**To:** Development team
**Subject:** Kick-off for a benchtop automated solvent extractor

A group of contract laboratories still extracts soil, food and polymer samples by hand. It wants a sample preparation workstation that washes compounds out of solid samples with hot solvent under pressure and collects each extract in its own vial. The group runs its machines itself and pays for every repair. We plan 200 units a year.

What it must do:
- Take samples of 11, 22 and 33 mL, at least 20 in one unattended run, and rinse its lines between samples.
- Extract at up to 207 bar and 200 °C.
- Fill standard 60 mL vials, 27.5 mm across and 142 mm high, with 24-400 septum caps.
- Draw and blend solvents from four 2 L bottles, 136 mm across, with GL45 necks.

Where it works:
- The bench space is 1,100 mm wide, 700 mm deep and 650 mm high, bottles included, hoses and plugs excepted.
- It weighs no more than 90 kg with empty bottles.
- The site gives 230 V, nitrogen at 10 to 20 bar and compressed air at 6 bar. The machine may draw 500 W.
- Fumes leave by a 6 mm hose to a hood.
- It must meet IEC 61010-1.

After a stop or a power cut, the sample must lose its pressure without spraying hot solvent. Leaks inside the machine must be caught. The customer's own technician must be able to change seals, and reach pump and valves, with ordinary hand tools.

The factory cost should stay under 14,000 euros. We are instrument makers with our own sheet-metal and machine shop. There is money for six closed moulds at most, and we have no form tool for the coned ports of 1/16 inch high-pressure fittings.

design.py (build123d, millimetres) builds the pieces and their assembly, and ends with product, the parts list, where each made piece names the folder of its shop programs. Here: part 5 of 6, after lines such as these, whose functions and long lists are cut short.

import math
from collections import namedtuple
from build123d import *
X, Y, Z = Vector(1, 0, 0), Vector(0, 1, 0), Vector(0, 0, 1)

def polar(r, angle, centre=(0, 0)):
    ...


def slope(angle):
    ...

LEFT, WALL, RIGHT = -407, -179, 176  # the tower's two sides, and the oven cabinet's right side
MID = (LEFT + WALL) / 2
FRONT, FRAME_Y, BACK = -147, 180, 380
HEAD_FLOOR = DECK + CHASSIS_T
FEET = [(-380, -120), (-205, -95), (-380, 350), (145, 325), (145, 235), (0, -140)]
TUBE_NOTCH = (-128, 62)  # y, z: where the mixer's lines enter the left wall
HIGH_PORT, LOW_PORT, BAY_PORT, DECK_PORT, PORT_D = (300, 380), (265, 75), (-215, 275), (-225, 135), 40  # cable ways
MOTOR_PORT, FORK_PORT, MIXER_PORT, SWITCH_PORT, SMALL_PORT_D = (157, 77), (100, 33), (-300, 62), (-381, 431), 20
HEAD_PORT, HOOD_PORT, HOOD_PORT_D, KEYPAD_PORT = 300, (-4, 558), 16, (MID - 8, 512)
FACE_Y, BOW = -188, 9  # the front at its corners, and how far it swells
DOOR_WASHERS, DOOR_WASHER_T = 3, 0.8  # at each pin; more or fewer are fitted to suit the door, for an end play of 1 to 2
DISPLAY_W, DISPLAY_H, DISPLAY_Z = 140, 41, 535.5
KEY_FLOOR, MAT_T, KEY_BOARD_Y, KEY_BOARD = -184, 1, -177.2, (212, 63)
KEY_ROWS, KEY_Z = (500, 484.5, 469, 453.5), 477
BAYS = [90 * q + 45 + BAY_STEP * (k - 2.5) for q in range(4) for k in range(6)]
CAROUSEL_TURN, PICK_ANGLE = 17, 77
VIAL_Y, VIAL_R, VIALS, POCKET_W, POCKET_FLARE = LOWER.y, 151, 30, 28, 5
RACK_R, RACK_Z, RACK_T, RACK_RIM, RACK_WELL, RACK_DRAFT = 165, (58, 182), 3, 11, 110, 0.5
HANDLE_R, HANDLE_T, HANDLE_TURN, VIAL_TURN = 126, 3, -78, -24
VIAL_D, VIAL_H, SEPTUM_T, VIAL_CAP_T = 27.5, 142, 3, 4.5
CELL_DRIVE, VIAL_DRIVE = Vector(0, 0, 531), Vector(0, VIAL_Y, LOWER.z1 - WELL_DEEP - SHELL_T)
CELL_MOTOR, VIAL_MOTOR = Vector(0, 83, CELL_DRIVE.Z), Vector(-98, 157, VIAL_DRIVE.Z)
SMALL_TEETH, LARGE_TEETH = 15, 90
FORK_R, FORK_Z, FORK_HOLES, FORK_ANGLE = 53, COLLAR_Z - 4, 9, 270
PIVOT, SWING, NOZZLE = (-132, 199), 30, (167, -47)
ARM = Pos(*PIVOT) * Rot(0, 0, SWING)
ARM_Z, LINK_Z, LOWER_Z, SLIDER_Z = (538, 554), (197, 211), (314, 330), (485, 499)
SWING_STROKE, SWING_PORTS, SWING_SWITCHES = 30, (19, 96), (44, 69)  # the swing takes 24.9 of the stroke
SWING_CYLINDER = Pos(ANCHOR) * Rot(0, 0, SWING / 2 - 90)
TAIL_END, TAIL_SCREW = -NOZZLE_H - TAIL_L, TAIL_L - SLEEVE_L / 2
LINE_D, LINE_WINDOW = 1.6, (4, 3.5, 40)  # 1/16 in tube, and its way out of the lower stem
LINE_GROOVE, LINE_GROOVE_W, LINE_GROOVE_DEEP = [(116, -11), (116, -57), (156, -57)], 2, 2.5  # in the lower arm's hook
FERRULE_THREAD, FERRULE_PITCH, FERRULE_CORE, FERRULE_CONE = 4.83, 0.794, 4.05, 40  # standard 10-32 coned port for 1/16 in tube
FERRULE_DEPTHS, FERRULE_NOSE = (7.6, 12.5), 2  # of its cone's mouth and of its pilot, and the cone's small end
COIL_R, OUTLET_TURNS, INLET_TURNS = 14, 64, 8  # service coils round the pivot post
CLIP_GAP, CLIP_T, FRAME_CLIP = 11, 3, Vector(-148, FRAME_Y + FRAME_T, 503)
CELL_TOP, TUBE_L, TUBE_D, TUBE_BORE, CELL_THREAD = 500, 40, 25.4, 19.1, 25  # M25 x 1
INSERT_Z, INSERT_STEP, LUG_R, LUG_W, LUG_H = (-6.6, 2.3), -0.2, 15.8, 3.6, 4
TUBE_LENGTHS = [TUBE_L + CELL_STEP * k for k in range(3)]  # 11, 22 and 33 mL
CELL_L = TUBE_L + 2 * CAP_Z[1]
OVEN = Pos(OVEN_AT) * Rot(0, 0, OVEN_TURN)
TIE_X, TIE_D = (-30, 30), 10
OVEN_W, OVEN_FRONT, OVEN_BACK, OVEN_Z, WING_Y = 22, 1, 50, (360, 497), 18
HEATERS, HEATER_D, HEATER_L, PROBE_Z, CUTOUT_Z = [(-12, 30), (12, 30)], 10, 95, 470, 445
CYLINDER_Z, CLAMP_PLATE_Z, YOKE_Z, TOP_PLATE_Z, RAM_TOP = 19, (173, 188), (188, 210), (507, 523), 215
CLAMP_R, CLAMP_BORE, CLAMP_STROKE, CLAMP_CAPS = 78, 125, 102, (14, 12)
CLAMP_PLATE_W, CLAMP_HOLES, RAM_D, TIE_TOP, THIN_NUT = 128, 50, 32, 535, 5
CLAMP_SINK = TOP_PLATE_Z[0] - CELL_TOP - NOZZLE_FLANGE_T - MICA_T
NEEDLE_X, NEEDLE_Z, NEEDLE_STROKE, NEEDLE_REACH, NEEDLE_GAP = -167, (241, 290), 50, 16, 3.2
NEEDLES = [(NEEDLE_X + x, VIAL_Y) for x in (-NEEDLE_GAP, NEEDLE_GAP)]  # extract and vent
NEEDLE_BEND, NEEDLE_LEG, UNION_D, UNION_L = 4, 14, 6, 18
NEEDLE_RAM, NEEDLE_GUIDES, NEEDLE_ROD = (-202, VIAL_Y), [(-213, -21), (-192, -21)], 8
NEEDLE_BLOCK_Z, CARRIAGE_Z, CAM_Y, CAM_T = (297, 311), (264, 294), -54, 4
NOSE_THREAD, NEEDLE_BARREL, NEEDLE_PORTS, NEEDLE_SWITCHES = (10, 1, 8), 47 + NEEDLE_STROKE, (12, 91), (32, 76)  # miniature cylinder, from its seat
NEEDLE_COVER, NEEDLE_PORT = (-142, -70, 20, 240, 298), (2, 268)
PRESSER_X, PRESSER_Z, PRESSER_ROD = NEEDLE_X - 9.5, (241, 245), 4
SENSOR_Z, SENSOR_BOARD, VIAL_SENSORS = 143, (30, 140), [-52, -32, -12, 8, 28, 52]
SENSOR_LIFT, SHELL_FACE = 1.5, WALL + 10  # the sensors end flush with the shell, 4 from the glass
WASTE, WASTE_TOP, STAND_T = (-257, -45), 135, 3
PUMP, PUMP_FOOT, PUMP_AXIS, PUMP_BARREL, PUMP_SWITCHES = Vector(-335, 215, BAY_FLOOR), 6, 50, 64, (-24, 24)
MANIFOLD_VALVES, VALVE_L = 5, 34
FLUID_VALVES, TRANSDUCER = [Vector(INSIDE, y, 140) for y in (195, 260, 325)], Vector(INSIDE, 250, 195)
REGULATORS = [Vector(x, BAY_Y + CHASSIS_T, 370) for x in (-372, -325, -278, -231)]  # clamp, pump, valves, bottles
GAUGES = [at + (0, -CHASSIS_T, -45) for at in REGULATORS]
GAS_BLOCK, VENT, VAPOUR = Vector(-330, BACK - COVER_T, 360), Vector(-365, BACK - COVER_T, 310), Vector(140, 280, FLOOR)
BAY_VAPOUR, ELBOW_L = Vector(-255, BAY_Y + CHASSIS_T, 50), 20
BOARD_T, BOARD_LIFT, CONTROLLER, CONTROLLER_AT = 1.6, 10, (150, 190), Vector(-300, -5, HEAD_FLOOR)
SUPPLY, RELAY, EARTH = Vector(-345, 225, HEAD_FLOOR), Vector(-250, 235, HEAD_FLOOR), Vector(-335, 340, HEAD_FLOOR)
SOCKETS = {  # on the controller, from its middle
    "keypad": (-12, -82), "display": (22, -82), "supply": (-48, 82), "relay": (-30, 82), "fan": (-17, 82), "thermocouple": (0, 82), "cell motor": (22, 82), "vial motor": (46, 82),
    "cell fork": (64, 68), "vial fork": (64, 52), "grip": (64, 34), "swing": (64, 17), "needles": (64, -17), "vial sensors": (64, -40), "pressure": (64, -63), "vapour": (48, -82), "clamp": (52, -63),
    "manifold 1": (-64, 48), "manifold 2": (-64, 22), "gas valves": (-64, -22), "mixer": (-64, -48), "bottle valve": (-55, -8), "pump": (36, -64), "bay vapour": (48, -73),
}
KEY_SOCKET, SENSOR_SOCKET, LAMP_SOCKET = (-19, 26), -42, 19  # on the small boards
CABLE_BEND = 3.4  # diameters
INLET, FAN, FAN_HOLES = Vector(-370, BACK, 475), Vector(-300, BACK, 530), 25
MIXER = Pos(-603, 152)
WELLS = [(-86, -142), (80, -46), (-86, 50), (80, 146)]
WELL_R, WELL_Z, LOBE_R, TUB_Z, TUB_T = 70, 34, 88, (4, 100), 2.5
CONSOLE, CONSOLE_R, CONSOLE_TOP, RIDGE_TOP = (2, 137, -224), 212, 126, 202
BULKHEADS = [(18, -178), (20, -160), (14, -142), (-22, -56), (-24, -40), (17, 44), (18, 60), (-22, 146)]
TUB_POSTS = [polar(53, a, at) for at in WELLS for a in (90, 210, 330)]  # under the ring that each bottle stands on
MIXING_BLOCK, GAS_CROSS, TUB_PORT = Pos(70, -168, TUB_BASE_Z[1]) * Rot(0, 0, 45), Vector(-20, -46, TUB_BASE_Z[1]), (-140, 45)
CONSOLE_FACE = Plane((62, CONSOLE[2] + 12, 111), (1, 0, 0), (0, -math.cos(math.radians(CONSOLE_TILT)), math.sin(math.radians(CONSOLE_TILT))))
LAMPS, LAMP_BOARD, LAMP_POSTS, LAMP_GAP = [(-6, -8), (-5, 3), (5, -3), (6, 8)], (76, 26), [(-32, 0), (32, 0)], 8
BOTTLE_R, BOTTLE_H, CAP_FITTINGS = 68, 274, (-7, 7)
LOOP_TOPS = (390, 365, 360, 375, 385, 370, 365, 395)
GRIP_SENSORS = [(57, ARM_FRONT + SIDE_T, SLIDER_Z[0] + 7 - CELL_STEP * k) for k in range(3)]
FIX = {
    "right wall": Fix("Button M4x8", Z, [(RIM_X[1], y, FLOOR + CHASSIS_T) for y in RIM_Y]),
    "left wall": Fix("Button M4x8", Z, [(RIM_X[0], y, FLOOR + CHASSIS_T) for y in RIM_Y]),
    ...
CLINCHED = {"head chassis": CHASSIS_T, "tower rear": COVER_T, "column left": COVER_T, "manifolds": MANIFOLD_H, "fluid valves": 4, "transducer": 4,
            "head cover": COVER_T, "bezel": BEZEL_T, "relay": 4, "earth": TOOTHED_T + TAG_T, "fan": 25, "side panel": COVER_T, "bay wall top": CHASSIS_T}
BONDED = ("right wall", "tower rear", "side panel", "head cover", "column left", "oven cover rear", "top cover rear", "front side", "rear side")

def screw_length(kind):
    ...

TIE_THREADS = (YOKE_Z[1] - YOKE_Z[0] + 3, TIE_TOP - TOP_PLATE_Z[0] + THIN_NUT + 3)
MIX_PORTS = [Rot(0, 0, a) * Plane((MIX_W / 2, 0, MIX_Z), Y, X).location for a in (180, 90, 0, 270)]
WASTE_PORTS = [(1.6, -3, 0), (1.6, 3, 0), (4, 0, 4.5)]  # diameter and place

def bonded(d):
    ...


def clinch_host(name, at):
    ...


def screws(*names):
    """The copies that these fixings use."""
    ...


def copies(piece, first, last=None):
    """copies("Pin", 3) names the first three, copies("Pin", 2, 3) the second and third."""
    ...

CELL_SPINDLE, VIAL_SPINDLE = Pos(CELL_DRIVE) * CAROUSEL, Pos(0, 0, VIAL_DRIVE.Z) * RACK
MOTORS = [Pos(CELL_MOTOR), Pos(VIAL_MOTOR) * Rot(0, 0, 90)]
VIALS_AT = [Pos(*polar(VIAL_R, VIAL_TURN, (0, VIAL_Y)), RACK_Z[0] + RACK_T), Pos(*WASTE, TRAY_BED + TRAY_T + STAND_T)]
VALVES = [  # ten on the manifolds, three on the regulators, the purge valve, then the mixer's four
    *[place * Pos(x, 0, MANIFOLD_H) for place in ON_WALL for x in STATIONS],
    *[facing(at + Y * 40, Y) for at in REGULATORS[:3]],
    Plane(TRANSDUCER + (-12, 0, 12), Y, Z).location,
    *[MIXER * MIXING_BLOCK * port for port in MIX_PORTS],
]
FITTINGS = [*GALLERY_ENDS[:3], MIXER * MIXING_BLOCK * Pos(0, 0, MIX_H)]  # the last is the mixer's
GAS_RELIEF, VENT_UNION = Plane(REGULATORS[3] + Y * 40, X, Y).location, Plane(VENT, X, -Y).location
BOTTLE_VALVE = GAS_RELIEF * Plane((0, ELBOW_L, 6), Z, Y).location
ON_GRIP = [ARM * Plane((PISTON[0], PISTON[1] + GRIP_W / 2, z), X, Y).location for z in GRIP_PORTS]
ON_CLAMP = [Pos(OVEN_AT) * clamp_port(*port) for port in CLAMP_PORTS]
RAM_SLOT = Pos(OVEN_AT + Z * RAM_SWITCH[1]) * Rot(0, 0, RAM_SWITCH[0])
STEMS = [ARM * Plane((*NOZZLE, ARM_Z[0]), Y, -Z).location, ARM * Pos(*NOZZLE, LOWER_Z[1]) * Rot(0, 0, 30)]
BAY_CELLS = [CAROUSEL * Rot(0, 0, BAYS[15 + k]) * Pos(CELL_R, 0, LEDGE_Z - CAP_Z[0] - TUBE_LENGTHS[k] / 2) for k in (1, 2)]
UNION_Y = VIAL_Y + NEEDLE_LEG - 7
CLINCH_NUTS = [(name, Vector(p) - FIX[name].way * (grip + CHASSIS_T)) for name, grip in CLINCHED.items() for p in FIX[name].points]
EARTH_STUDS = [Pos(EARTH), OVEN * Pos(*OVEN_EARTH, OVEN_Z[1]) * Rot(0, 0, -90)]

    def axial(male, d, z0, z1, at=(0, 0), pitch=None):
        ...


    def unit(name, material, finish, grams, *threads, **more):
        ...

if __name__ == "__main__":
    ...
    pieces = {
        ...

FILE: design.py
        "Bottle cap": unit("two-port cap GL45", "PBT-GF30", "#b4202c plastic", 25, axial(False, 45, -22, 0, pitch=4), *[axial(False, 6, 4, 0, (x, 0)) for x in CAP_FITTINGS]),
        "Tube nut": unit("flangeless tube nut M6 for 1/8 in tube", "acetal (POM)", "black plastic", 1, axial(True, 6, 0, -4)),
        "Bulkhead": unit("snap-in tube bulkhead 8 for 1/8 in tube", "PP", "#b9ad8c plastic", 1),
        "Gas cross": unit("five-port gas distributor for 1/8 in tube", "PP", "white plastic", 8),
    }
    for name, length in zip(("Cell tube", "Medium cell tube", "Long cell tube"), TUBE_LENGTHS):
        pieces[name]["threads"] = [axial(True, CELL_THREAD, side * length / 2, side * (length / 2 - 8), pitch=1) for side in (-1, 1)]
    pieces["Cell insert"]["threads"] = [axial(False, CELL_THREAD, INSERT_Z[0], INSERT_STEP, pitch=1)]
    pieces["Port sleeve"]["threads"] = [axial(False, FERRULE_THREAD, TAIL_END, TAIL_END + FERRULE_DEPTHS[0] - 0.1, pitch=FERRULE_PITCH)]
    pieces["Tie rod"]["threads"] = [axial(True, TIE_D, YOKE_Z[0], YOKE_Z[0] + TIE_THREADS[0]), axial(True, TIE_D, TIE_TOP, TIE_TOP - TIE_THREADS[1])]
    pieces["Yoke"]["threads"] = [axial(False, TIE_D, *YOKE_Z, (x, 0)) for x in TIE_X]

    # Order of assembly
    BONDING = dict(zip([*bonded(4), *bonded(5)], [*copies("Toothed washer", 3, 2 + len(bonded(4))), *copies("Large toothed washer", len(bonded(5)))]))

    def put(names, way=Z, travel=30, **more):
        return {"put": [names] if isinstance(names, str) else names, "from": [round(v, 4) for v in way], "travel": travel, **more}

    def moved(names, *path):
        return {"put": [names] if isinstance(names, str) else names, "path": [[round(v, 3) for v in move] for move in path]}

    def along(frame, way):
        return (frame * Pos(way)).position - frame.position

    def fasten(*names):
        steps = []
        for name in names:
            way = along(FIX[name].frame, FIX[name].way)
            steps += [put(BONDING[name], way, 5)] if name in BONDED else []
            steps.append(put(screws(name), way, screw_length(FIX[name].kind) + 2))
        return steps

    def clinch_nuts(host, *names):
        return [f"Clinch nut-{k}" for k, (name, at) in enumerate(CLINCH_NUTS, 1) if clinch_host(name, at) == host and name in (names or CLINCHED)]

    def clinch(host):
        return [put(nuts, -FIX[name].way, 5) for name in CLINCHED if (nuts := clinch_nuts(host, name))]

    def group(name, first, *steps):
        return {"group": name, "steps": [{"put": [first] if isinstance(first, str) else first}, *steps]}

    def drive_steps(k, name):
        """Housing, bearings, spindle, pulleys and motor of the first or second carousel."""
        side, spindle_name = along(CELL_SPINDLE if k == 1 else VIAL_SPINDLE, X), name.title() + " spindle-1"
        hub = [put("Hub-1", -Z, 25)] if k == 1 else [group("vial hub", "Hub-2", put("Disc dowel-1", -Z, 12)), put("@vial hub", Z, 25)]
        return [
            group(name + " bearings", f"Bearing housing-{k}", put([f"Outer ring-{2 * k - 1}", f"Inner ring-{2 * k - 1}"], Z, 45), put([f"Bearing spacer-{k}", f"Inner spacer-{k}"], Z, 35), put([f"Outer ring-{2 * k}", f"Inner ring-{2 * k}"], Z, 15)),
            put(f"@{name} bearings", Z, 20), *fasten(name + " housing"), put(spindle_name, Z, 80), put(f"Key-{2 * k - 1}", side, 10), put(f"Spindle pulley-{k}", -Z, 40), put(name.title() + " disc-1", Z, 25),
            put(f"Key-{2 * k}", side, 10), *hub, put(f"End washer-{2 * k - 1}", Z, 10), put(f"End washer-{2 * k}", -Z, 10), *fasten(f"spindle end {2 * k - 2}", f"spindle end {2 * k - 1}"),
            put(f"Fork post-{k}", -Y, 20), put(f"Fork sensor-{k}", -Y, 20), *fasten(name + " fork"),
            group(name + " motor", [f"Motor-{k}", f"Rotor-{k}"], put(f"Motor pulley-{k}", -Z, 25), put(f"Pulley set screw-{k}", along(MOTORS[k - 1], X), 10)),
            put(f"@{name} motor", Z, 30), *fasten(name + " motor"), {"put": [name.title() + " belt-1"], "in_place": "wound"},  # an endless belt, slipped over both pulleys before the motor is drawn tight
        ]

    def cap_steps(k, out):
        return group(f"cap {k}", f"Cell cap-{k}", put(f"Nozzle ring-{k}", out, 8), put(f"Frit-{k}", -out, 20), put(f"Cell seal-{k}", -out, 20), put(f"Cell insert-{k}", -out, 20), put(f"Snap ring-{k}", -out, 10))

    def cell_steps(name, tube, k):
        """A tube with its upper cap, k, and its lower cap, k + 1."""
        return group(name, tube, cap_steps(k, Z), put(f"@cap {k}", Z, 15), cap_steps(k + 1, -Z), put(f"@cap {k + 1}", -Z, 15))

    def nozzle_steps(k, name, out, *washer):
        return [group(name.lower(), name + "-1", put(f"Port sleeve-{k}", -out, 5), *[put(w, -out, 20) for w in washer], put(f"Ferrule nut-{k}", -out, 15)), put("@" + name.lower(), out), put(f"Nozzle set screw-{k}", along(STEMS[k - 1], -X), 8)]

    ARM_Y, OVEN_Y, CONSOLE_IN = along(ARM, Y), along(OVEN, Y), -CONSOLE_FACE.z_dir
    order = [
        {"put": ["Base-1"]}, put(copies("Foot", len(FEET)), -Z, 10), put("Hinge pin-1"), put([*copies("Drive spacer", 4), *copies("Shelf spacer", 4), *copies("Wall spacer", 2), *copies("Pump spacer", 4)]),
        group("right wall", "Right wall-1", *clinch("Right wall-1"), put([*copies("Grommet", 2), *copies("Small grommet", 2, 3)], -X, 10)), put("@right wall"), *fasten("right wall"),
        group("frame front", "Frame front-1", put(copies("Large clinch nut", 2), Y, 5)), put("@frame front"), *fasten("front foot", "front side"), put("Hood grommet-1", -Y, 10), put("Line clip-1", Y, 10), *fasten("frame clip"),
        put("Shelf bracket-1"), *fasten("shelf bracket side", "shelf bracket rear"),
        group("stop", screws("swing stop"), put("Stop nut-1", Y, 15)), put("@stop", -Y, 15),
        group("lower arm", "Lower arm-1", put(copies("Bush", 5, 6)), put("Lower stem-1"), *nozzle_steps(2, "Lower nozzle", Z), put("Line clip-3", Z, 10), *fasten("lower clip"),
              put(["Grip cylinder-1", "Grip piston-1"]), *fasten("lower arm"), put(["Holding valve-1", "Pilot tee-1"], ARM_Y, 10),
              group("slider", "Slider-1", put(copies("Bush", 3, 4)), *fasten("grip flag")), put("@slider", Z, 80), *fasten("slider")),
        group("upper arm", "Upper arm-1", put("Bush-1"), put("Upper stem-1", -Z), *nozzle_steps(1, "Upper nozzle", -Z, "Mica washer-1"), put("Line clip-2", -Z, 10), *fasten("upper clip")),
        group("link", "Bottom link-1", put("Bush-2", -Z), put(copies("Guide rod", 2)), *fasten("guide rods")),
        group("side plate", "Side plate-1", put(copies("Grip sensor", 3), ARM_Y, 15), *fasten("grip sensors")),
        cell_steps("cell", "Cell tube-1", 1),
        group("arm", "@lower arm", put("@cell", Z, 10), put("@upper arm", Z, 30), put("@link", -Z, 360), *fasten("rear clamp", "front clamp"), put("@side plate", -ARM_Y, 20), *fasten("side plate"),
              put("Pivot post-1", Z, 400), put("Pivot block-1", -Z, 20), put("Pivot block-2", Z, 20), put(copies("Post set screw", 2), Y, 12), put(copies("Pivot dowel", 2), -Y, 12)),
        put("@arm", Y, 200), *fasten("pivot blocks"), put("Anchor block-1", Y, 80), *fasten("anchor block"),
        group("swing cylinder", ["Swing cylinder-1", "Swing rod-1"], put(copies("Swing switch", 2), along(SWING_CYLINDER, Z).cross(along(SWING_CYLINDER, X)) * -1, 25)), put("@swing cylinder", -Z, 30), moved(copies("Shoulder screw", 2), -Z * 60, Y * 200),
        group("oven", "Oven block-1", put(["Oven dowel-1", "Diamond pin-1"], -Z, 10), put(copies("Heater", 2), -Z, 100), put(["Cut-out-1", "Thermocouple-1"], OVEN_Y, 35), put("Oven lagging-1", OVEN_Y), put("Oven shield-1", OVEN_Y, 50), *fasten("oven shield"),
              put("Toothed washer-2"), put("Earth tag-2"), *fasten("oven earth"),
              group("oven deck", "Oven deck-1", put("Oven pad-1"), put(copies("Oven spacer", 4))), put("@oven deck", -Z), *fasten("oven")),
        group("clamp", "Clamp plate-1", put("Yoke-1"), *fasten("yoke"), put(["Clamp cylinder-1", "Ram-1"], -Z, 45), *fasten("clamp plate"),
              put(["Holding valve-2", "Pilot tee-2"], Y, 10), put("Pressure switch-1", along(ON_CLAMP[2], Z), 10), put("Ram switch-1", -Z, 45), put(copies("Tie rod", 2)), put(copies("Tie sleeve", 2), Z, 330),
              put("@oven", Z, 220), put(copies("Clamp spring", 2), Z, 95), put(copies("Thin nut", 2), Z, 40), put("Top plate-1", Z, 35), put(copies("Tie nut", 2), Z, 15)),
        # The diamond pin goes in first, while the deck can still follow its shank; the deck then slides on its head to take the round dowel
        moved("@clamp", OVEN_Y * 60, Y * 150), put("Deck diamond pin-1", -Y, 12), put("Deck dowel-1", -Y, 12), *fasten("oven deck front"), put("Frame rear-1", Y), moved(screws("rear foot"), Z * 50, Y * 50), *fasten("rear side", "oven deck rear"), put("Vapour sensor-1"), *fasten("vapour sensor"),
        group("vial drive", "Drive plate-1", *drive_steps(2, "vial"), *fasten("drive pin")), put("@vial drive", Z, 60), *fasten("drive plate"), put("Lower shelf-1", Z, 70), moved(screws("lower shelf"), Z * 70, -Y * 300),
        put(copies("Rack rest", 4)), moved(screws("rack rests"), Z * 70, -Y * 300), put("Column cover-1", -Y, 25), *fasten("column left", "column right"),
        group("vial sensors", "Sensor shell-1", put("Sensor board-1", -X, 20), put(copies("Board spacer", 2), -X, 10)), put("@vial sensors", X, 20), *fasten("sensor board"),
        group("needle head", "Needle block-1", put(copies("Needle guide", 2), Z, 125), put("Needle carriage-1", -Z, 100), put(["Needle cylinder-1", "Needle piston-1"], Z, 40),
              put(copies("Needle switch", 2), Y, 25)),
        group("needle bar", "Needle bar-1", put(copies("Needle", 2), Z, 50), put(copies("Needle set screw", 2), -Y, 8), put(copies("Needle union", 2), Y, 10),
              put("Presser spring-1", -Z), put("Presser foot-1", -Z, 10), put("Presser screw-1", Z, 45)),
        put("@needle head", -X, 40), *fasten("needle block"), put("@needle bar", X, 70), put("Follower pin-1", -Y), put("Cam plate-1", -Y, 10), *fasten("cam plate"), put("Needle cover-1", X, 40), *fasten("needle cover"),
        put("Upper shelf-1", Z, 60), *fasten("upper shelf"), *[group(f"leg {k}", f"Bridge leg-{k}", put(f"Bridge dowel-{k}", -Y, 20)) for k in (1, 2)], put(["@leg 1", "@leg 2"], -Y), *fasten("bridge legs"),
        *[group(f"rinse tube {k}", f"Rinse tube-{k}", put(f"Nozzle ring-{k + 6}", Z, 8), put(f"Nozzle ring-{k + 10}", -Z, 8)) for k in range(1, 5)],
        group("cell drive", "Bridge-1", put("Bridge lug-1", -X), put("Bridge lug-2", X), *drive_steps(1, "cell"), put(copies("Hood spacer", 4)), group("cell plate", "Cell plate-1", put([f"@rinse tube {k}" for k in range(1, 5)], Z, 60)), put("@cell plate", -Z, 20),
              put(copies("Plate washer", 4), -Z, 30), *fasten("cell plate"), put("Drum-1", -Z, 40), *fasten("drum")),
        put("@cell drive", -Y, 200), *fasten("bridge top", "bridge foot"),
        *[group(f"manifold {k}", f"Air manifold-{k}", put(copies("Solenoid valve", 5 * k - 4, 5 * k), -X, 10), put(f"Fitting-{2 * k - 1}", Y, 10), put(end, -Y, 10)) for k, end in ((1, "Fitting-2"), (2, "Plug-1"))],
        put(["@manifold 1", "@manifold 2"], -X), *fasten("manifolds"), put(["Relief valve-1", *copies("Fluid valve", 2)], -X), *fasten("fluid valves"),
        group("transducer", "Transducer-1", put("Purge valve-1", Z, 10)), put("@transducer", -X), *fasten("transducer"),
        group("tray", "Drip tray-1", put("Waste stand-1")), moved("@tray", Z * 20, -X * 230), group("pump", "Pump-1", put(copies("Pump switch", 2), Z, 45)), put("@pump"), *fasten("pump"),
        group("bay wall", "Bay wall-1", *clinch("Bay wall-1"), put("Vapour sensor-2", Y, 10), *fasten("bay vapour sensor"), put(["Grommet-3", "Gland-1"], -Y, 12), put("Panel nut-5", Y, 12), put([*copies("Regulator", 3), "Bottle regulator-1"], Y, 35), put(copies("Panel nut", 4), -Y, 35),
              put([*copies("Solenoid valve", 11, 13), "Bottle relief-1"], Y, 10), put("Bottle valve-1", -Z, 10), put([*copies("Gauge", 3), "Bottle gauge-1"], -Y, 15), put(copies("Gauge nut", 4), Y, 15)),
        put("@bay wall", -X, 240), moved(screws("bay wall"), Z * 12, Y * 25, -X * 200), group("left wall", "Left wall-1", *clinch("Left wall-1"), put("Small grommet-1", -X, 10)),
        put("@left wall", -X), moved(screws("left wall"), Z * 25, X * 45, Z * 400), put("Side panel-1", -X), *fasten("side panel"),
        group("tower rear", "Tower rear-1", put(["Gas block-1", "Vent union-1"], -Y, 35), *fasten("gas block"), put("Vent nut-1", Y, 30)), put("@tower rear", Y, 35), *fasten("tower rear"),
        group("head", "Head chassis-1", *clinch("Head chassis-1"), put("Grommet-4", -Z, 10), put(["Grommet-5", "Small grommet-4"], -Y, 10), put("Supply-1"), *fasten("supply"), put("Relay-1"), *fasten("relay"),
              put("Toothed washer-1"), put("Earth tag-1"), *fasten("earth"), put("Inlet-1", Y, 45), *fasten("inlet"), put("Fan-1", -Y), *fasten("fan"), put(copies("Controller spacer", 6))),
        put("@head"), *fasten("head chassis", "bay wall top"), put("Controller board-1"), *fasten("controller"),
        group("head cover", "Head cover-1", put("Edge trim-1", -Z, 65)), put("@head cover", Z, 180), *fasten("head cover"),
        *[group(f"vial {k}", f"Vial-{k}", put(septum, Z, 5), put(f"Vial cap-{k}", Z, 15)) for k, septum in ((1, "Septum-1"), (2, "Waste septum-1"))], moved("@vial 2", Z * 125, -Y * 160),

        group("door", "Door-1", put("Window-1", -Y, 15), group("catch", "Catch block-1", put("Magnet-1", Y, 10)), put("@catch", X, 20)), *[put(washer, Z, 18) for washer in copies("Door washer", DOOR_WASHERS)], put("@door", Z, 15),
        *[put(washer, Z, 5) for washer in copies("Door washer", DOOR_WASHERS + 1, 2 * DOOR_WASHERS)],
        group("bezel", "Bezel-1", put("Hinge pin-2", -Z, 15), put("Power switch-1", -Y, 35)), put("@bezel", Z, 15), *fasten("bezel"),
        group("keypad", "Keypad housing-1", put("Lens-1", -Y, 10), put("Key mat-1", Y, 20), put(["Keypad board-1", "Display-1"], Y, 15), *fasten("key board", "display")),
        put("@keypad", -Y), put(["Hinge shaft-1", "Hinge sleeve-1"], -X, 20), put(["Hinge shaft-2", "Hinge sleeve-2"], X, 20),
        moved("Oven cover-1", (X + Y) * 20), *fasten("oven cover side", "oven cover rear"), moved("Top cover-1", (X + Y + Z) * 20), *fasten("top cover side", "top cover rear"), put("Hood-1", -Y, 300), *fasten("hood"),
        *[step for k, tube in enumerate(("Medium cell tube-1", "Long cell tube-1")) for step in (cell_steps(f"bay cell {k + 1}", tube, 2 * k + 3), moved(f"@bay cell {k + 1}", Z * 2, along(BAY_CELLS[k], X) * 100))],
        group("rack", "Rack-1", put("Rack ring-1"), put("Rack lid-1"), put("Handle-1"), *fasten("handle"), put("@vial 1", Z, 130)), moved("@rack", Z * 31, -Y * 330),
        group("tub", "Tub-1", put(copies("Bulkhead", len(BULKHEADS)), Z, 15), put(copies("Tub spacer", len(TUB_POSTS)), -Z), put(copies("Lamp spacer", 2), CONSOLE_IN, 10), put("Lamp board-1", CONSOLE_IN, 10), *fasten("lamp board")),
        group("mixer", "Tub base-1", put(copies("Tub foot", 4), -Z, 5),
              group("mixing block", "Mixing block-1", *[put(f"Solvent valve-{k}", along(place, Z), 10) for k, place in enumerate(VALVES[-4:], 1)], put("Solvent fitting-1", Z, 10)), put("@mixing block"), *fasten("mixing block"),
              put("Gas cross-1"), *fasten("gas cross"), put("@tub", Z, 70), *fasten("tub")),
        put("@mixer", -X, 50),
        *[group(f"bottle {k}", f"Bottle-{k}", put(f"Bottle cap-{k}"), put(copies("Tube nut", 2 * k - 1, 2 * k), Z, 10)) for k in range(1, 5)], put([f"@bottle {k}" for k in range(1, 5)], Z, 180),
    ]

    def fixed(how, *pairs):
        return [[a, b, how] for others, b in pairs for a in ([others] if isinstance(others, str) else others)]

    def spot(frame, *at):
        return list((frame * Pos(*at)).position)

    def cable(d, finish, *corners):
        """Straight runs with rounded corners. A corner is on the frame unless it names its body; with a direction too, the cable hangs free through it."""
        corners = [c if isinstance(c, tuple) and isinstance(c[0], str) else ("frame", c) for c in corners]
        at = [Vector(c[1]) for c in corners]
        runs = [(b - a).normalized() for a, b in zip(at, at[1:])]
        through = []
        for (body, _, *free), p, before, after in zip(corners, at, [runs[0], *runs], [*runs, runs[-1]]):
            half = before.get_angle(after) / 2
            reach = CABLE_BEND * d * slope(half)
            crown = [(body, p + (after - before).normalized() * reach * slope(half / 2), (before + after).normalized())] if half > 46 and not free else []
            through += [(body, p, Vector(*free))] if free else [(body, p - before * reach, before), *crown, (body, p + after * reach, after)] if reach > 0.01 else [(body, p, after)]
        return {"d": d, "finish": finish, "through": [[body, [round(v, 2) for v in p], [round(v, 3) for v in way]] for body, p, way in through]}

    def pair(*corners):
        """Two leads side by side."""
        lead = cable(3, WIRE, *corners)["through"]
        return [{"d": 1.5, "finish": colour, "through": [[body, [round(v + side, 2) for v in at], way] for body, at, way in lead]} for colour, side in (("red rubber", -0.55), ("black rubber", 0.55))]

    def socket(name, high, aside=0):
        x, y = CONTROLLER_AT.X + SOCKETS[name][0], CONTROLLER_AT.Y + SOCKETS[name][1] + aside
        return (x, y, HEAD_FLOOR + BOARD_LIFT + BOARD_T), (x, y, high)

    def down(name, high, dx, dy, low, aside=0):
        """From a socket of the controller through the deck; leads that share a socket start at their own pins, so far aside of its middle."""
        return *socket(name, high, aside), *[(DECK_PORT[0] + dx, DECK_PORT[1] + dy, z) for z in (high, low)]

    def across(name, dy, z, x):
        """From a socket of the controller through the head's side into the oven cabinet."""
        return *socket(name, z + 30), (-210 - dy, 200, z + 30), (-210 - dy, HEAD_PORT + dy, z), (x, HEAD_PORT + dy, z)

    def wall(port, dy, dz, *xs):
        return [(x, port[0] + dy, port[1] + dz) for x in xs]

    def bay_wall(port, dx, dz, *ys):
        return [(port[0] + dx, y, port[1] + dz) for y in ys]

    def on(body, frame, at, *way):
        return body, spot(frame, *at), *[along(frame, w) for w in way]

    def valve(k, out):
        return [spot(VALVES[k - 1], 0, 0, VALVE_L + z) for z in (0, out)]

    def valve_plug(k):
        return spot(VALVES[k - 1], 0, 16, 20)

    def fitting(k, out):
        return [spot(FITTINGS[k - 1], 0, 0, 12 + z) for z in (0, out)]

    def fluid_port(k, side, out):
        return [FLUID_VALVES[k - 1] + (-54, side * (18 + y), 0) for y in (0, out)]

    def into_port(body, place, out):
        """Into the supply side of a holding valve or a tee."""
        return on(body, place, (14 + out, 0, 12), -X), on(body, place, (14, 0, 12))

    def service_coil(body, side, end, turns):
        """From the wall through the frame's clip, round the pivot post, and into the arm's clip."""
        y, z, angle = FRAME_CLIP.Y + LINE_D / 2, FRAME_CLIP.Z + side * CLIP_GAP / 2, 360 * turns + 90 + SWING
        steps, rise = round(angle / 90), (end - z) / math.radians(angle) / COIL_R
        loops = [("frame" if k <= 2 * turns + 2 else body, (*polar(COIL_R, angle * k / steps - 90, PIVOT), z + (end - z) * k / steps), (*polar(1, angle * k / steps), rise * (0 < k < steps))) for k in range(steps + 1)]
        return (-172, 277 + 2 * side, 400), (-172, 277 + 2 * side, z), (-172, y, z), ("frame", (FRAME_CLIP.X + 4, y, z), X), *loops, on(body, ARM, (COIL_R, 25, end))

    def to_keypad(name, dx):
        """From a socket of the controller through the head's front, by a service loop: the lead is 120 longer than the open keypad asks."""
        (x0, _, _), x, z = socket(name, 0)[0], KEYPAD_PORT[0] + dx, KEYPAD_PORT[1]
        return *socket(name, z - 42), (x0, -25, z - 42), (x, -25, z + 45), (x, -100, z + 45), (x, -125, z), ("frame", (x, FRONT, z), -Y)

    def in_hook(x, y):
        return x, y, LOWER_Z[1] - LINE_GROOVE_DEEP + LINE_D / 2 + 0.1

    def to_needle(k, dy):
        x, z = NEEDLES[k][0], NEEDLE_Z[1]
        return ("frame", (WALL, NEEDLE_PORT[0] + dy, NEEDLE_PORT[1]), X), ("needle bar", (x + 1, 4 + dy, z - 9), Z - Y * 0.3), ("needle bar", (x, UNION_Y + UNION_L + 3, z), -Y), ("needle bar", (x, UNION_Y + UNION_L, z))

    def lamp_socket(side):
        return [spot(MIXER * CONSOLE_FACE.location, side * LAMP_SOCKET, 0, z) for z in (-TUB_T - LAMP_GAP - BOARD_T, -38)]

    def to_mixer(dx, dz, gap):
        """Through the bottle bay, out of its left wall and into the tub."""
        y, z = TUBE_NOTCH[0] + dx, TUBE_NOTCH[1] + dz
        return *bay_wall(MIXER_PORT, -dx, dz, 95, 0), (MIXER_PORT[0] - 30 - dx, y, z), (LEFT - gap, y, z), *[spot(MIXER, x, TUB_PORT[0] - dx, TUB_PORT[1] + dz) for x in (LEFT - gap - MIXER.position.X, 150)]

    def bottle_line(k, inner, *rest):
        """From inside a bottle, in a loop from its cap to the ridge, and on inside the tub."""
        x, y = WELLS[k // 2][0] + CAP_FITTINGS[k % 2], WELLS[k // 2][1]
        start, end, top = Vector(x, y, WELL_Z + BOTTLE_H + 18), Vector(*BULKHEADS[k], RIDGE_TOP + 13), LOOP_TOPS[k]
        crown = (start + end) / 2
        return cable(3.2, "clear", *[spot(MIXER, *p) for p in inner], on("frame", MIXER, start, Z), on("frame", MIXER, (crown.X, crown.Y, top), (end - start) - Z * (end.Z - start.Z)),
                     on("frame", MIXER, (end.X, end.Y, start.Z - 20), -Z), *[spot(MIXER, *p) for p in rest])

    def solvent_line(k, *rest):
        (x, y), (inlet, bend) = WELLS[k], [(MIXING_BLOCK * MIX_PORTS[k] * Pos(0, 0, VALVE_L + z)).position for z in (0, 12)]
        dip = [(x + 25, y - 15, WELL_Z + 12), (x + CAP_FITTINGS[0], y, 200)]
        return bottle_line(2 * k, dip, *rest, bend + Z * 30, bend, inlet)

    def gas_line(k, side, *rest):
        x, y = WELLS[k]
        return bottle_line(2 * k + 1, [(x + CAP_FITTINGS[1], y, WELL_Z + BOTTLE_H - 10)], (*BULKHEADS[2 * k + 1], 90), *rest, *[(*polar(r, side, (GAS_CROSS.X, GAS_CROSS.Y)), 15) for r in (30, 12)])

    # Rails: 230 V, 2.3 A from the fused inlet through the two-pole switch, which cuts heaters, motors and valves; 24 V, 4.2 A from the supply;
    # 5 V, 2 A and 3.3 V from the controller's regulators. Each cable of the controller starts at the socket of its name, and its plug fits no socket with another pin-out.
    # Heaters, 1.8 A: solid-state relay and thermal cut-out. Motors, 1.2 A a phase: two A4988 modules; "cell motor", "vial motor".
    # Valves and relay, 30 mA each: three TPIC6B595; "manifold 1", "manifold 2", "gas valves", "bottle valve", "mixer", "relay".
    # Fan, 80 mA: straight from 24 V; "fan". It blows into the head, so that air goes down through the deck and no vapour comes up.
    # Inputs of the processor and its port expander: "cell fork", "vial fork", "grip", "swing" (both ends), "needles" (both ends), "clamp" (ram down, and clamping pressure),
    # "pump" (both ends of its stroke: they reverse it, count the flush, and time the mixer's valves to the suction).
    # Inputs of its converter: "vial sensors", whose lamps a MOSFET pulses with 100 mA, "pressure", and the higher of "vapour" (oven cabinet) and "bay vapour" (over the drip tray),
    # which stops the run as the abort key does.
    # "thermocouple": MAX31855. "display": SPI. "keypad": I2C; its abort key disables the motor drivers and drops all valves, as a power cut does.
    # Then the pump, static and purge valves shut and the relief valve opens, which vents the cell to the waste vial. The bottle valve, which is driven
    # only during a run, shuts off the bottles' gas and lets them down to the vent. The holding valves keep the gas
    # in grip and clamp; each lets go only when the other side of its cylinder is driven, which the controller does once the transducer reads no pressure.
    WIRE, LIVE, NEUTRAL, PE, AIR, PIPE, PTFE = "#303236 rubber", "brown rubber", "blue rubber", "#8fae2c rubber", "#4f86c6 plastic", "stainless steel", "clear"
    TERMINALS, CUTOUT_TABS = [SUPPLY + (x, 58, 16) for x in (-36, -24, -12, 24)], [spot(OVEN, x, OVEN_BACK + 20, CUTOUT_Z) for x in (-5, 5)]
    LINE_END = 5 - TAIL_END  # from a cap to the back of its ferrule nut
    ON_ARM, WASTE_SEPTUM = LOWER_Z[1] + LINE_D / 2, VIALS_AT[1].position.Z + VIAL_H + SEPTUM_T
    cables = [
        cable(5, WIRE, INLET + (-7, -42, 8), (-377, 300, 483), (-388, 120, 483), (-388, -100, 450), (SWITCH_PORT[0] - 3, -125, 431), (SWITCH_PORT[0] - 3, FACE_Y + 24, 431)),
        cable(5, WIRE, (SWITCH_PORT[0] + 3, FACE_Y + 24, 431), (SWITCH_PORT[0] + 3, -125, 431), (-380, -100, 450), (-380, 120, 472), TERMINALS[0] + Z * 41, TERMINALS[0]),
        cable(2.5, PE, INLET + (7, -42, -10), (-363, 318, 465), (-363, 328, 425), EARTH + (-12, 0, 2.8)),
        cable(2.5, PE, EARTH + (-12, 0, 2.8), (-365, 334, 421), (-357, 305, 452), TERMINALS[2] + Z * 21, TERMINALS[2]),
        cable(2.5, PE, EARTH + (-12, 0, 2.8), (-366, 346, 420), (-345, 368, 428), (-215, HEAD_PORT + 8, 428), (-150, HEAD_PORT + 8, 428), (-110, 364, 495), spot(EARTH_STUDS[1], -60, 0, 3), spot(EARTH_STUDS[1], -12, 0, 2.8)),
        cable(2.5, LIVE, TERMINALS[0], TERMINALS[0] + Z * 30, RELAY + (-14, 22, 46), RELAY + (-14, 22, 24)),
        cable(2.5, LIVE, RELAY + (14, 22, 24), RELAY + (14, 22, 45), (-215, HEAD_PORT, 436), (-150, HEAD_PORT, 436), (-60, 355, CUTOUT_Z), spot(OVEN, -5, 100, CUTOUT_Z), CUTOUT_TABS[0]),
        *[cable(2.5, LIVE, CUTOUT_TABS[1], spot(OVEN, 5, 88 + 4 * k, CUTOUT_Z), spot(OVEN, 20, 88 + 4 * k, 400), (-25, 335 + 4 * k, 375), (-25, 335 + 4 * k, 325), spot(OVEN, x + 1.4, 60, 325), spot(OVEN, x + 1.4, y, 325), spot(OVEN, x + 1.4, y, OVEN_Z[0]))
          for k, (x, y) in enumerate(HEATERS)],
        *[cable(2.5, NEUTRAL, TERMINALS[1], TERMINALS[1] + Z * (22 + 4 * k), (-290, HEAD_PORT - 8 * k, 453), (-230, HEAD_PORT - 8 * k, 428), (-140, HEAD_PORT - 8 * k, 428), (-140, 364 + 4 * k, 319), spot(OVEN, x - 1.4, 100, 319),
                spot(OVEN, x - 1.4, y, 319), spot(OVEN, x - 1.4, y, OVEN_Z[0])) for k, (x, y) in enumerate(HEATERS)],
        cable(4, WIRE, *socket("supply", 465), TERMINALS[3] + Z * 34, TERMINALS[3]),
        *pair(*socket("relay", 458), RELAY + (-14, -22, 43), RELAY + (-14, -22, 24)),
        *pair(*socket("fan", 480), FAN + (0, -60, -29), FAN + (0, -27, -29)),
        cable(3, WIRE, *to_keypad("keypad", -6), ("keypad", (MID + KEY_SOCKET[0], KEY_BOARD_Y + BOARD_T, KEY_Z + KEY_SOCKET[1]), -Y)),
        cable(3, WIRE, *to_keypad("display", 6), ("keypad", (MID + 3, KEY_BOARD_Y + 15, DISPLAY_Z - 7), Z), ("keypad", (MID + 6, KEY_BOARD_Y + 8, DISPLAY_Z + 8), Z - Y)),
        cable(4, WIRE, *across("cell motor", 0, 466, -160), (-160, HEAD_PORT, 568), (HOOD_PORT[0] + 3, 250, 568), (HOOD_PORT[0] + 3, 200, HOOD_PORT[1]), (HOOD_PORT[0] + 3, 160, HOOD_PORT[1]), CELL_MOTOR + (0, 45, 33), CELL_MOTOR + (0, 27, 33)),
        cable(3, WIRE, *across("cell fork", -8, 462, -160), (-160, HEAD_PORT - 8, 568), (HOOD_PORT[0] - 3, 243, 568), (HOOD_PORT[0] - 3, 200, HOOD_PORT[1]), (HOOD_PORT[0] - 3, 150, HOOD_PORT[1]), (-65, 135, 567),
              *[CELL_DRIVE + (x, -FORK_R, FORK_Z + 8) for x in (-65, -3)]),
        cable(4, "yellow rubber", *across("thermocouple", 8, 436, -150), (-110, 352, PROBE_Z), spot(OVEN, 0, 100, PROBE_Z), spot(OVEN, 0, OVEN_BACK + 5, PROBE_Z)),
        cable(3, WIRE, *across("vapour", 8, 445, -166), (-166, HEAD_PORT - 2, 230), (-166, HEAD_PORT - 2, 45), (-100, 368, 45), (VAPOUR.X, 368, 55), VAPOUR + Z * 42, VAPOUR + Z * 20),
        cable(4, WIRE, *across("swing", -8, 436, -168), (-168, HEAD_PORT - 12, 270), ("frame", (-164, 250, 212), -Z), *[on("swing cylinder", SWING_CYLINDER, (SWING_SWITCHES[1] + x, -14, 0), -X) for x in (16, 11)]),
        *pair(*[on("swing cylinder", SWING_CYLINDER, (x + end, -14, 0)) for x, end in zip(SWING_SWITCHES, (11, -11))]),
        cable(4, WIRE, *across("clamp", 8, 456, -156), (-156, 367, 390), (-156, 367, 130), ("frame", (-70, 352, 70), X), on("clamp", RAM_SLOT, (CLAMP_R + 15, 0, -4), -X), on("clamp", RAM_SLOT, (CLAMP_R, 0, -4))),
        *pair(*[on("clamp", RAM_SLOT, (CLAMP_R + x, 0, 6)) for x in (0, 26)], *[on("clamp", ON_CLAMP[2], at) for at in ((0, 25, 10), (0, 25, 42), (0, 0, 42), (0, 0, 30))]),
        *[cable(3, WIRE, *across("grip", -8 + 4 * k, 445 + 4 * k, -165), ("frame", (-165, 264, z), -Y), on("arm", ARM, (0, 25, z), X - Y * 0.3), on("arm", ARM, (23, 10, z), X - Y * 2),
                on("arm", ARM, (35, y + 3, z), X), on("arm", ARM, (x - 12, y + 3, z), X))
          for k, (x, y, z) in enumerate(reversed(GRIP_SENSORS))],
        cable(4, WIRE, *down("vial motor", 470, 10, 4, 130), *wall(MOTOR_PORT, 0, 0, -210, VIAL_MOTOR.X - 27)),
        cable(3, WIRE, *down("vial fork", 452, 11, -3, 90), *wall(FORK_PORT, 0, 0, -210, -160), (-110, VIAL_Y - FORK_R, 36), *[VIAL_DRIVE + (x, -FORK_R, z) for x, z in ((22, -8), (22, FORK_Z + 8), (3, FORK_Z + 8))]),
        cable(3, WIRE, *down("pressure", 456, -10, 5, 300), TRANSDUCER + (-105, -20, 20), TRANSDUCER + (-100, 0, 0), TRANSDUCER + (-69, 0, 0)),
        cable(5, WIRE, *down("manifold 1", 476, 4, 11, valve_plug(5)[2]), valve_plug(5)), cable(5, WIRE, *down("manifold 2", 482, 4, 3, valve_plug(10)[2]), valve_plug(10)),
        *[cable(4, WIRE, valve_plug(k), valve_plug(k + 1)) for k in (1, 2, 3, 4, 6, 7, 8, 9, 15, 16, 17)],  # the looms go on from valve to valve
        *[lead for k, at in enumerate(REGULATORS[:3]) for lead in pair(*down("gas valves", 486 + 4 * k, -12, 4 - 4 * k, 398 - 4 * k, 5 - 3.5 * k), at + (11, 60, 28 - 4 * k), at + (11, 60, 3))],
        *pair(*down("gas valves", 498, -4, 11, 227, -5.5), TRANSDUCER + (-50, 0, 32), TRANSDUCER + (-26, 0, 32)),
        *pair(*down("bottle valve", 506, 10, -10, spot(BOTTLE_VALVE, 0, 16, 20)[2]), spot(BOTTLE_VALVE, 0, 16, 20)),
        cable(3, WIRE, *down("pump", 474, -3, 4, 215), *[PUMP + (0, PUMP_SWITCHES[0], PUMP_AXIS + PUMP_BARREL / 2 + z) for z in (45, 6)]),
        *pair(*[PUMP + (0, y + end, PUMP_AXIS + PUMP_BARREL / 2 + 3) for y, end in zip(PUMP_SWITCHES, (11, -11))]),
        cable(3, WIRE, *down("bay vapour", 448, -10, -10, 85), BAY_VAPOUR + Y * 45, BAY_VAPOUR + Y * 20),
        cable(4, WIRE, *down("needles", 462, 4, -12, BAY_PORT[1] + 11), *bay_wall(BAY_PORT, 0, 11, 90, 40), *[(NEEDLE_RAM[0], y, NEEDLE_BLOCK_Z[1] + NEEDLE_SWITCHES[0]) for y in (10, NEEDLE_RAM[1] + 15.5)]),
        *pair(*[(NEEDLE_RAM[0], NEEDLE_RAM[1] + 12.5, NEEDLE_BLOCK_Z[1] + z + end) for z, end in zip(NEEDLE_SWITCHES, (11, -11))]),
        cable(4, WIRE, *down("vial sensors", 468, -4, -11, BAY_PORT[1] - 10), *bay_wall(BAY_PORT, -4, -10, 90, 30), (-215, 30, SENSOR_Z), *[(x, VIAL_Y, SENSOR_Z + SENSOR_SOCKET) for x in (-215, WALL + SENSOR_LIFT)]),
        cable(5, WIRE, *down("mixer", 502, -4, -3, 130), (MIXER_PORT[0], 135, 95), *to_mixer(0, 4, 9), spot(MIXER, 135, -175, 80), *lamp_socket(1)[::-1]),
        cable(4, WIRE, *lamp_socket(-1), spot(MIXER, 40, -172, 70), Vector(valve_plug(15)) + Z * 15, valve_plug(15)),
        # Gas, 4 mm: inlet block, regulators for clamp, pump, valve manifolds and bottles, then the valves to each cylinder
        *[cable(4, AIR, GAS_BLOCK + (x, -26, -7), (GAS_BLOCK.X + x, 300, 353), (at.X - 13, 180, 333), at + (-13, 20, -37), at + (-13, 20, -17)) for x, at in zip((-30, -15, 0, 15), REGULATORS)],
        *[cable(4, AIR, gauge + Y * 12, gauge + Y * 34, at + (0, 32, -17)) for gauge, at in zip(GAUGES, REGULATORS)],
        cable(4, AIR, GAS_BLOCK + (30, -26, -7), (-300, 300, 353), (-300, 200, 243), (-230, 200, 243), (-193, 215, 243), TRANSDUCER + (-12, -2, 48)),
        cable(4, AIR, *valve(11, 25), (-372, 200, 175), *wall(LOW_PORT, 8, -8, -255, -140), ("frame", (-70, 334, 28), X), *into_port("clamp", ON_CLAMP[0], 15)),
        cable(4, AIR, *valve(13, 20), (-310, 190, 150), *wall(LOW_PORT, 8, 8, -270, -140), ("frame", (-55, 330, 120), X + Z), *into_port("clamp", ON_CLAMP[1], 15)),
        *[cable(4, AIR, on(body, ports[0], (0, 12, 24)), on(body, ports[1], (0, -12, 24))) for body, ports in (("clamp", ON_CLAMP), ("lower arm", ON_GRIP))],  # pilot lines
        cable(4, AIR, *valve(12, 25), PUMP + (0, -43, 140), PUMP + (0, -43, 96)),
        cable(4, AIR, REGULATORS[2] + (0, 20, 17), REGULATORS[2] + (0, 20, 34), REGULATORS[2] + (0, 105, 34), (-250, 175, 325), *fitting(2, 26)[::-1]),
        cable(4, AIR, *fitting(1, 15), *fitting(3, 15)[::-1]),
        cable(4, AIR, *[spot(BOTTLE_VALVE, 0, 0, VALVE_L + z) for z in (0, 16)], (-275, 112, 290), (MIXER_PORT[0] + 4, 135, 85), *to_mixer(-4, -2, 13), spot(MIXER, 125, -100, 15), spot(MIXER, 35, -92, 15), spot(MIXER, *polar(12, -30, (GAS_CROSS.X, GAS_CROSS.Y)), 15)),
        cable(4, AIR, *valve(1, 22), *wall(HIGH_PORT, 8, -6, -257, -145), (-70, 345, 374), ("frame", (-55, 350, 400), Z), *into_port("lower arm", ON_GRIP[0], 12)),
        cable(4, AIR, *valve(2, 30), *wall(HIGH_PORT, 0, -6, -265, -140), (-135, 355, 220), ("frame", (-95, 355, 220), X), ("frame", (-65, 350, 255), Z), *into_port("lower arm", ON_GRIP[1], 12)),
        *[cable(4, AIR, *valve(3 + k, 55), *wall(LOW_PORT, 4 - 8 * k, 0, -290, -150), ("frame", spot(SWING_CYLINDER, x, -10, -80), Z), on("swing cylinder", SWING_CYLINDER, (x, 0, -21), Z)) for k, x in enumerate(SWING_PORTS)],
        *[cable(4, AIR, *valve(k, 25), (-260, 150, BAY_PORT[1] + dz), *bay_wall(BAY_PORT, -8, dz, 100, 40), *[(x, NEEDLE_RAM[1], NEEDLE_BLOCK_Z[1] + z) for x in (-258, NEEDLE_RAM[0] - 20)]) for k, dz, z in zip((10, 5), (-2, 4), NEEDLE_PORTS)],
        *[cable(4, AIR, *valve(6 + k, 30 + 5 * k), at + (-84 - 5 * k, 0, 38), at + (-28, 0, 38), at + (-28, 0, 23)) for k, at in enumerate(reversed(FLUID_VALVES))],
        cable(4, AIR, *valve(9, 100), PUMP + (0, 43, 96)),
        # Solvent: 1/8 in fluoropolymer from the bottles to the pump, 1/16 in stainless under pressure, 1/16 in fluoropolymer to the needles and the waste vial
        solvent_line(0, (*BULKHEADS[0], 80)), solvent_line(1, (*BULKHEADS[2], 85)),
        solvent_line(2, (*BULKHEADS[4], 89), (-4, -95, 89), (40, -135, 89)), solvent_line(3, (*BULKHEADS[6], 94), (-14, -10, 94), (-4, -100, 94), (45, -145, 94), (62, -192, 60)),
        gas_line(0, -90, (14, -150, 45), (-20, -125, 15)), gas_line(1, 210, (-22, -56, 60), (-2, -75, 45), (-4, -100, 20), (-62, -85, 15)),
        gas_line(2, 30, (*BULKHEADS[5], 15)), gas_line(3, 90, (*BULKHEADS[7], 15)),
        cable(3.2, PTFE, PUMP + (0, -85, 20), PUMP + (0, -85, 6), PUMP + (31, -85, 6), *to_mixer(4, -2, 9)[:-1], spot(MIXER, 158, -144, 43), *fitting(4, 18)[::-1]),
        cable(1.6, PIPE, PUMP + (0, -85, 80), PUMP + (0, -85, 92), PUMP + (-45, -85, 92), PUMP + (-45, 85, 10), PUMP + (0, 85, 10), PUMP + (0, 85, 20)),
        cable(1.6, PIPE, PUMP + (0, 85, 80), PUMP + (0, 85, FLUID_VALVES[2].Z - PUMP.Z), (-290, 352, 140), *fluid_port(3, 1, 10)[::-1]),
        cable(1.6, PIPE, *fluid_port(3, -1, 10), (-235, 296, 195), TRANSDUCER + (-15, 45, 0), TRANSDUCER + (-15, 17, 0)),
        cable(1.6, PIPE, TRANSDUCER + (-15, -10, -12), TRANSDUCER + (-15, -10, -25), (-235, 224, 170), *fluid_port(1, 1, 10)[::-1]),
        cable(1.6, PIPE, TRANSDUCER + (-15, -17, 0), (-196, 195, 195), (-205, 195, 388), *wall(HIGH_PORT, -6, 8, -205, -172), *service_coil("arm", 1, ARM_Z[0] - LINE_D / 2, INLET_TURNS),
              *[on("arm", ARM, at) for at in ((2, 25, ARM_Z[0] - LINE_D / 2), (2, 25, 558), (NOZZLE[0], 25, 558), (*NOZZLE, 558), (*NOZZLE, CELL_TOP + LINE_END))]),
        cable(1.6, PIPE, *fluid_port(2, 1, 10), (-235, 288, 110), (-215, 355, 110), (-215, 355, 381), *wall(HIGH_PORT, -12, 1, -215, -172), *service_coil("lower arm", -1, ON_ARM, OUTLET_TURNS),
              *[on("lower arm", ARM, (*at, ON_ARM)) for at in ((COIL_R + CLIP_GAP, 25), (COIL_R + CLIP_GAP, -6), (84, -6), (92, -9.5))], on("lower arm", ARM, (LINE_GROOVE[0][0], -9.5, ON_ARM + 0.7)),
              *[on("lower arm", ARM, in_hook(*at)) for at in ((LINE_GROOVE[0][0], -30), LINE_GROOVE[1], (LINE_GROOVE[2][0] - 9, LINE_GROOVE[2][1]))],
              on("lower arm", ARM, (LINE_GROOVE[2][0] - 2.5, LINE_GROOVE[2][1] + 0.3, ON_ARM + 1), X + Y * 0.2 + Z), on("lower arm", STEMS[1], (-6, 0, 12), X + Z * 1.5), on("lower arm", STEMS[1], (0, 0, 36), Z), on("lower arm", ARM, (*NOZZLE, CELL_TOP - CELL_L - LINE_END))),
        cable(1.6, PTFE, *fluid_port(2, -1, 10), (-255, 232, 165), (-255, 160, 240), *bay_wall(BAY_PORT, 8, -6, 100, 30), *wall(NEEDLE_PORT, 2, 0, -207), *to_needle(1, 2)),
        cable(1.6, PTFE, (WASTE[0] + 3, WASTE[1], WASTE_SEPTUM), (WASTE[0] + 3, WASTE[1], 200), (-240, 0, 240), *wall(NEEDLE_PORT, -2, 0, -225), *to_needle(0, -2)),
        cable(1.6, PTFE, *fluid_port(1, -1, 12), (-245, 166, 240), *bay_wall(BAY_PORT, 4, -12, 100, 40), (WASTE[0] - 3, WASTE[1], 215), (WASTE[0] - 3, WASTE[1], WASTE_SEPTUM)),
        # Both vials breathe through the waste vial to the vent at the rear, and the bottles through their valve; a hose leads on from its barb to a fume hood
        cable(4, PTFE, *[spot(VIALS_AT[1], *WASTE_PORTS[2][1:], z) for z in (VIAL_H + SEPTUM_T, 205)], *bay_wall(BAY_PORT, 10, 3, 30, 110), (-300, 185, 285), *[spot(VENT_UNION, 0, 0, z) for z in (72, 24)]),
        cable(4, PTFE, *[spot(BOTTLE_VALVE, 0, -y, 5) for y in (16, 31)], (-262, 160, VENT.Z), (VENT.X + 32, 230, VENT.Z), *[spot(VENT_UNION, x, 0, 17) for x in (32, 14)]),
    ]

    RATIO, UP = LARGE_TEETH / SMALL_TEETH, [0, 0, 1]
    RAM_STROKE, TO_BAY, TO_NEEDLES = LOWER_Z[0] - RAM_TOP + CLAMP_SINK, PICK_ANGLE - CAROUSEL_TURN - BAYS[3], -180 - VIAL_TURN
    PRESSER_LIFT = RACK_Z[0] + RACK_T + VIAL_H + VIAL_CAP_T - PRESSER_Z[0] + NEEDLE_STROKE
    product = {
        "name": "Accelerated solvent extractor with solvent mixer",
        "yearly": 200,
        "pieces": pieces,
        "bodies": {
            "frame": ["Base-1"],
            "cell carousel": ["Cell spindle-1", "Cell plate-1", "Drum-1", "Hub-1", "Spindle pulley-1", "Cell disc-1", "Inner spacer-1", *copies("Inner ring", 2), *copies("Key", 2), *copies("End washer", 2),
                              *copies("Plate washer", 4), *copies("Rinse tube", 4), *copies("Nozzle ring", 3, 14), "Medium cell tube-1", "Long cell tube-1",
                              *[name for piece in ("Cell cap", "Cell insert", "Cell seal", "Frit", "Snap ring") for name in copies(piece, 3, 6)], *screws("spindle end 0", "spindle end 1", "cell plate", "drum")],
            "vial carousel": ["Vial spindle-1", "Rack-1", "Rack ring-1", "Rack lid-1", "Handle-1", "Hub-2", "Spindle pulley-2", "Vial disc-1", "Disc dowel-1", "Vial-1", "Vial cap-1", "Septum-1", "Inner spacer-2", *copies("Inner ring", 3, 4), *copies("Key", 3, 4),
                              *copies("End washer", 3, 4), *screws("spindle end 2", "spindle end 3", "drive pin", "handle")],
            "cell rotor": ["Rotor-1", "Motor pulley-1", "Pulley set screw-1"],
            "vial rotor": ["Rotor-2", "Motor pulley-2", "Pulley set screw-2"],
            "arm": ["Upper arm-1", "Bottom link-1", "Side plate-1", "Grip piston-1", "Upper stem-1", "Upper nozzle-1", "Shoulder screw-2", *copies("Guide rod", 2), *copies("Bush", 2), *copies("Grip sensor", 3),
                    "Mica washer-1", "Port sleeve-1", "Ferrule nut-1", "Nozzle set screw-1", "Line clip-2", *screws("guide rods", "rear clamp", "front clamp", "side plate", "grip sensors", "upper clip"),
                    "Cell tube-1", *[name for piece in ("Cell cap", "Cell insert", "Cell seal", "Frit", "Snap ring", "Nozzle ring") for name in copies(piece, 2)]],
            "lower arm": ["Lower arm-1", "Slider-1", "Grip cylinder-1", "Lower stem-1", "Lower nozzle-1", "Port sleeve-2", "Ferrule nut-2", "Nozzle set screw-2", "Line clip-3", "Holding valve-1", "Pilot tee-1",
                          *copies("Bush", 3, 6), *screws("lower arm", "slider", "lower clip", "grip flag")],
            "swing cylinder": ["Swing cylinder-1", *copies("Swing switch", 2)],
            "swing rod": ["Swing rod-1"],
            "clamp": ["Clamp cylinder-1", "Clamp plate-1", "Yoke-1", "Top plate-1", "Holding valve-2", "Pilot tee-2", "Ram switch-1", "Pressure switch-1",
                      *[name for piece in ("Tie rod", "Tie sleeve", "Thin nut", "Tie nut") for name in copies(piece, 2)], *screws("clamp plate", "yoke")],
            "ram": ["Ram-1"],
            "needle carriage": ["Needle carriage-1", "Needle piston-1"],
            "needle bar": ["Needle bar-1", "Follower pin-1", *copies("Needle", 2), *copies("Needle union", 2), *copies("Needle set screw", 2)],
            "presser": ["Presser foot-1", "Presser screw-1"],
            "door": ["Door-1", "Window-1", "Catch block-1", "Magnet-1"],
            "keypad": ["Keypad housing-1", "Key mat-1", "Lens-1", "Display-1", "Keypad board-1", *copies("Hinge sleeve", 2), *screws("key board", "display")],
        },

        "joins": [
            *fixed("glue", (copies("Foot", len(FEET)), "Base-1"), (copies("Tub foot", 4), "Tub base-1"), (["Window-1", "Catch block-1"], "Door-1"), ("Magnet-1", "Catch block-1"),
                   ("Lens-1", "Keypad housing-1"), ("Edge trim-1", "Head cover-1")),
            *fixed("weld", (copies("Bridge lug", 2), "Bridge-1"), ("Port sleeve-1", "Upper nozzle-1"), ("Port sleeve-2", "Lower nozzle-1"),
                   ([*copies("Lamp spacer", 2), *copies("Tub spacer", len(TUB_POSTS))], "Tub-1"), ("Waste stand-1", "Drip tray-1")),
            *fixed("press", ("Hinge pin-1", "Base-1"), (["Hinge pin-2", *copies("Hinge shaft", 2)], "Bezel-1"), ([*copies("Hinge sleeve", 2), "Key mat-1"], "Keypad housing-1"),
                   (copies("Outer ring", 2), "Bearing housing-1"), (copies("Outer ring", 3, 4), "Bearing housing-2"), (copies("Inner ring", 2), "Cell spindle-1"), (copies("Inner ring", 3, 4), "Vial spindle-1"),
                   (["Bush-1", "Upper stem-1"], "Upper arm-1"), ("Bush-2", "Bottom link-1"), (copies("Bush", 3, 4), "Slider-1"), ([*copies("Bush", 5, 6), "Lower stem-1"], "Lower arm-1"),
                   (copies("Needle guide", 2), "Needle block-1"), ("Follower pin-1", "Needle bar-1"), ("Ram switch-1", "Clamp cylinder-1"),
                   ("Disc dowel-1", "Hub-2"), (copies("Large clinch nut", 2), "Frame front-1"), (["Deck dowel-1", "Deck diamond pin-1"], "Oven deck-1"), (["Oven dowel-1", "Diamond pin-1"], "Oven block-1"),
                   *[(f"{dowel}-{k}", f"{host}-{k}") for dowel, host in (("Bridge dowel", "Bridge leg"), ("Pivot dowel", "Pivot block")) for k in (1, 2)],
                   *[(f"Nozzle ring-{k}", f"Cell cap-{k}") for k in range(1, 7)],
                   *[([f"Nozzle ring-{k + 6}", f"Nozzle ring-{k + 10}"], f"Rinse tube-{k}") for k in range(1, 5)], *[(clinch_nuts(host), host) for host in ("Left wall-1", "Right wall-1", "Bay wall-1", "Head chassis-1")]),
            *fixed("snap", (copies("Grommet", 2), "Right wall-1"), ("Grommet-3", "Bay wall-1"), (copies("Grommet", 4, 5), "Head chassis-1"), *[(f"Snap ring-{k}", f"Cell cap-{k}") for k in range(1, 7)],
                   ("Small grommet-1", "Left wall-1"), (copies("Small grommet", 2, 3), "Right wall-1"), ("Small grommet-4", "Head chassis-1"),
                   ("Power switch-1", "Bezel-1"), (copies("Bulkhead", len(BULKHEADS)), "Tub-1"), ("Hood grommet-1", "Frame front-1"), (copies("Swing switch", 2), "Swing cylinder-1"), (copies("Needle switch", 2), "Needle cylinder-1"),
                   (copies("Pump switch", 2), "Pump-1")),
            *fixed("crimp", ("Needle union-1", "Needle-1"), ("Needle union-2", "Needle-2")),
            *fixed("clamp", (copies("Guide rod", 2), "Upper arm-1")),
            *fixed("rests", ([*copies("Rinse tube", 4), "Cell cap-3", "Cell cap-5"], "Cell plate-1"), ("Rack-1", "Hub-2"), ("Vial-1", "Rack-1"), ("Vial-2", "Waste stand-1"), ("Drip tray-1", "Base-1"), (copies("Bottle", 4), "Tub-1")),
        ],
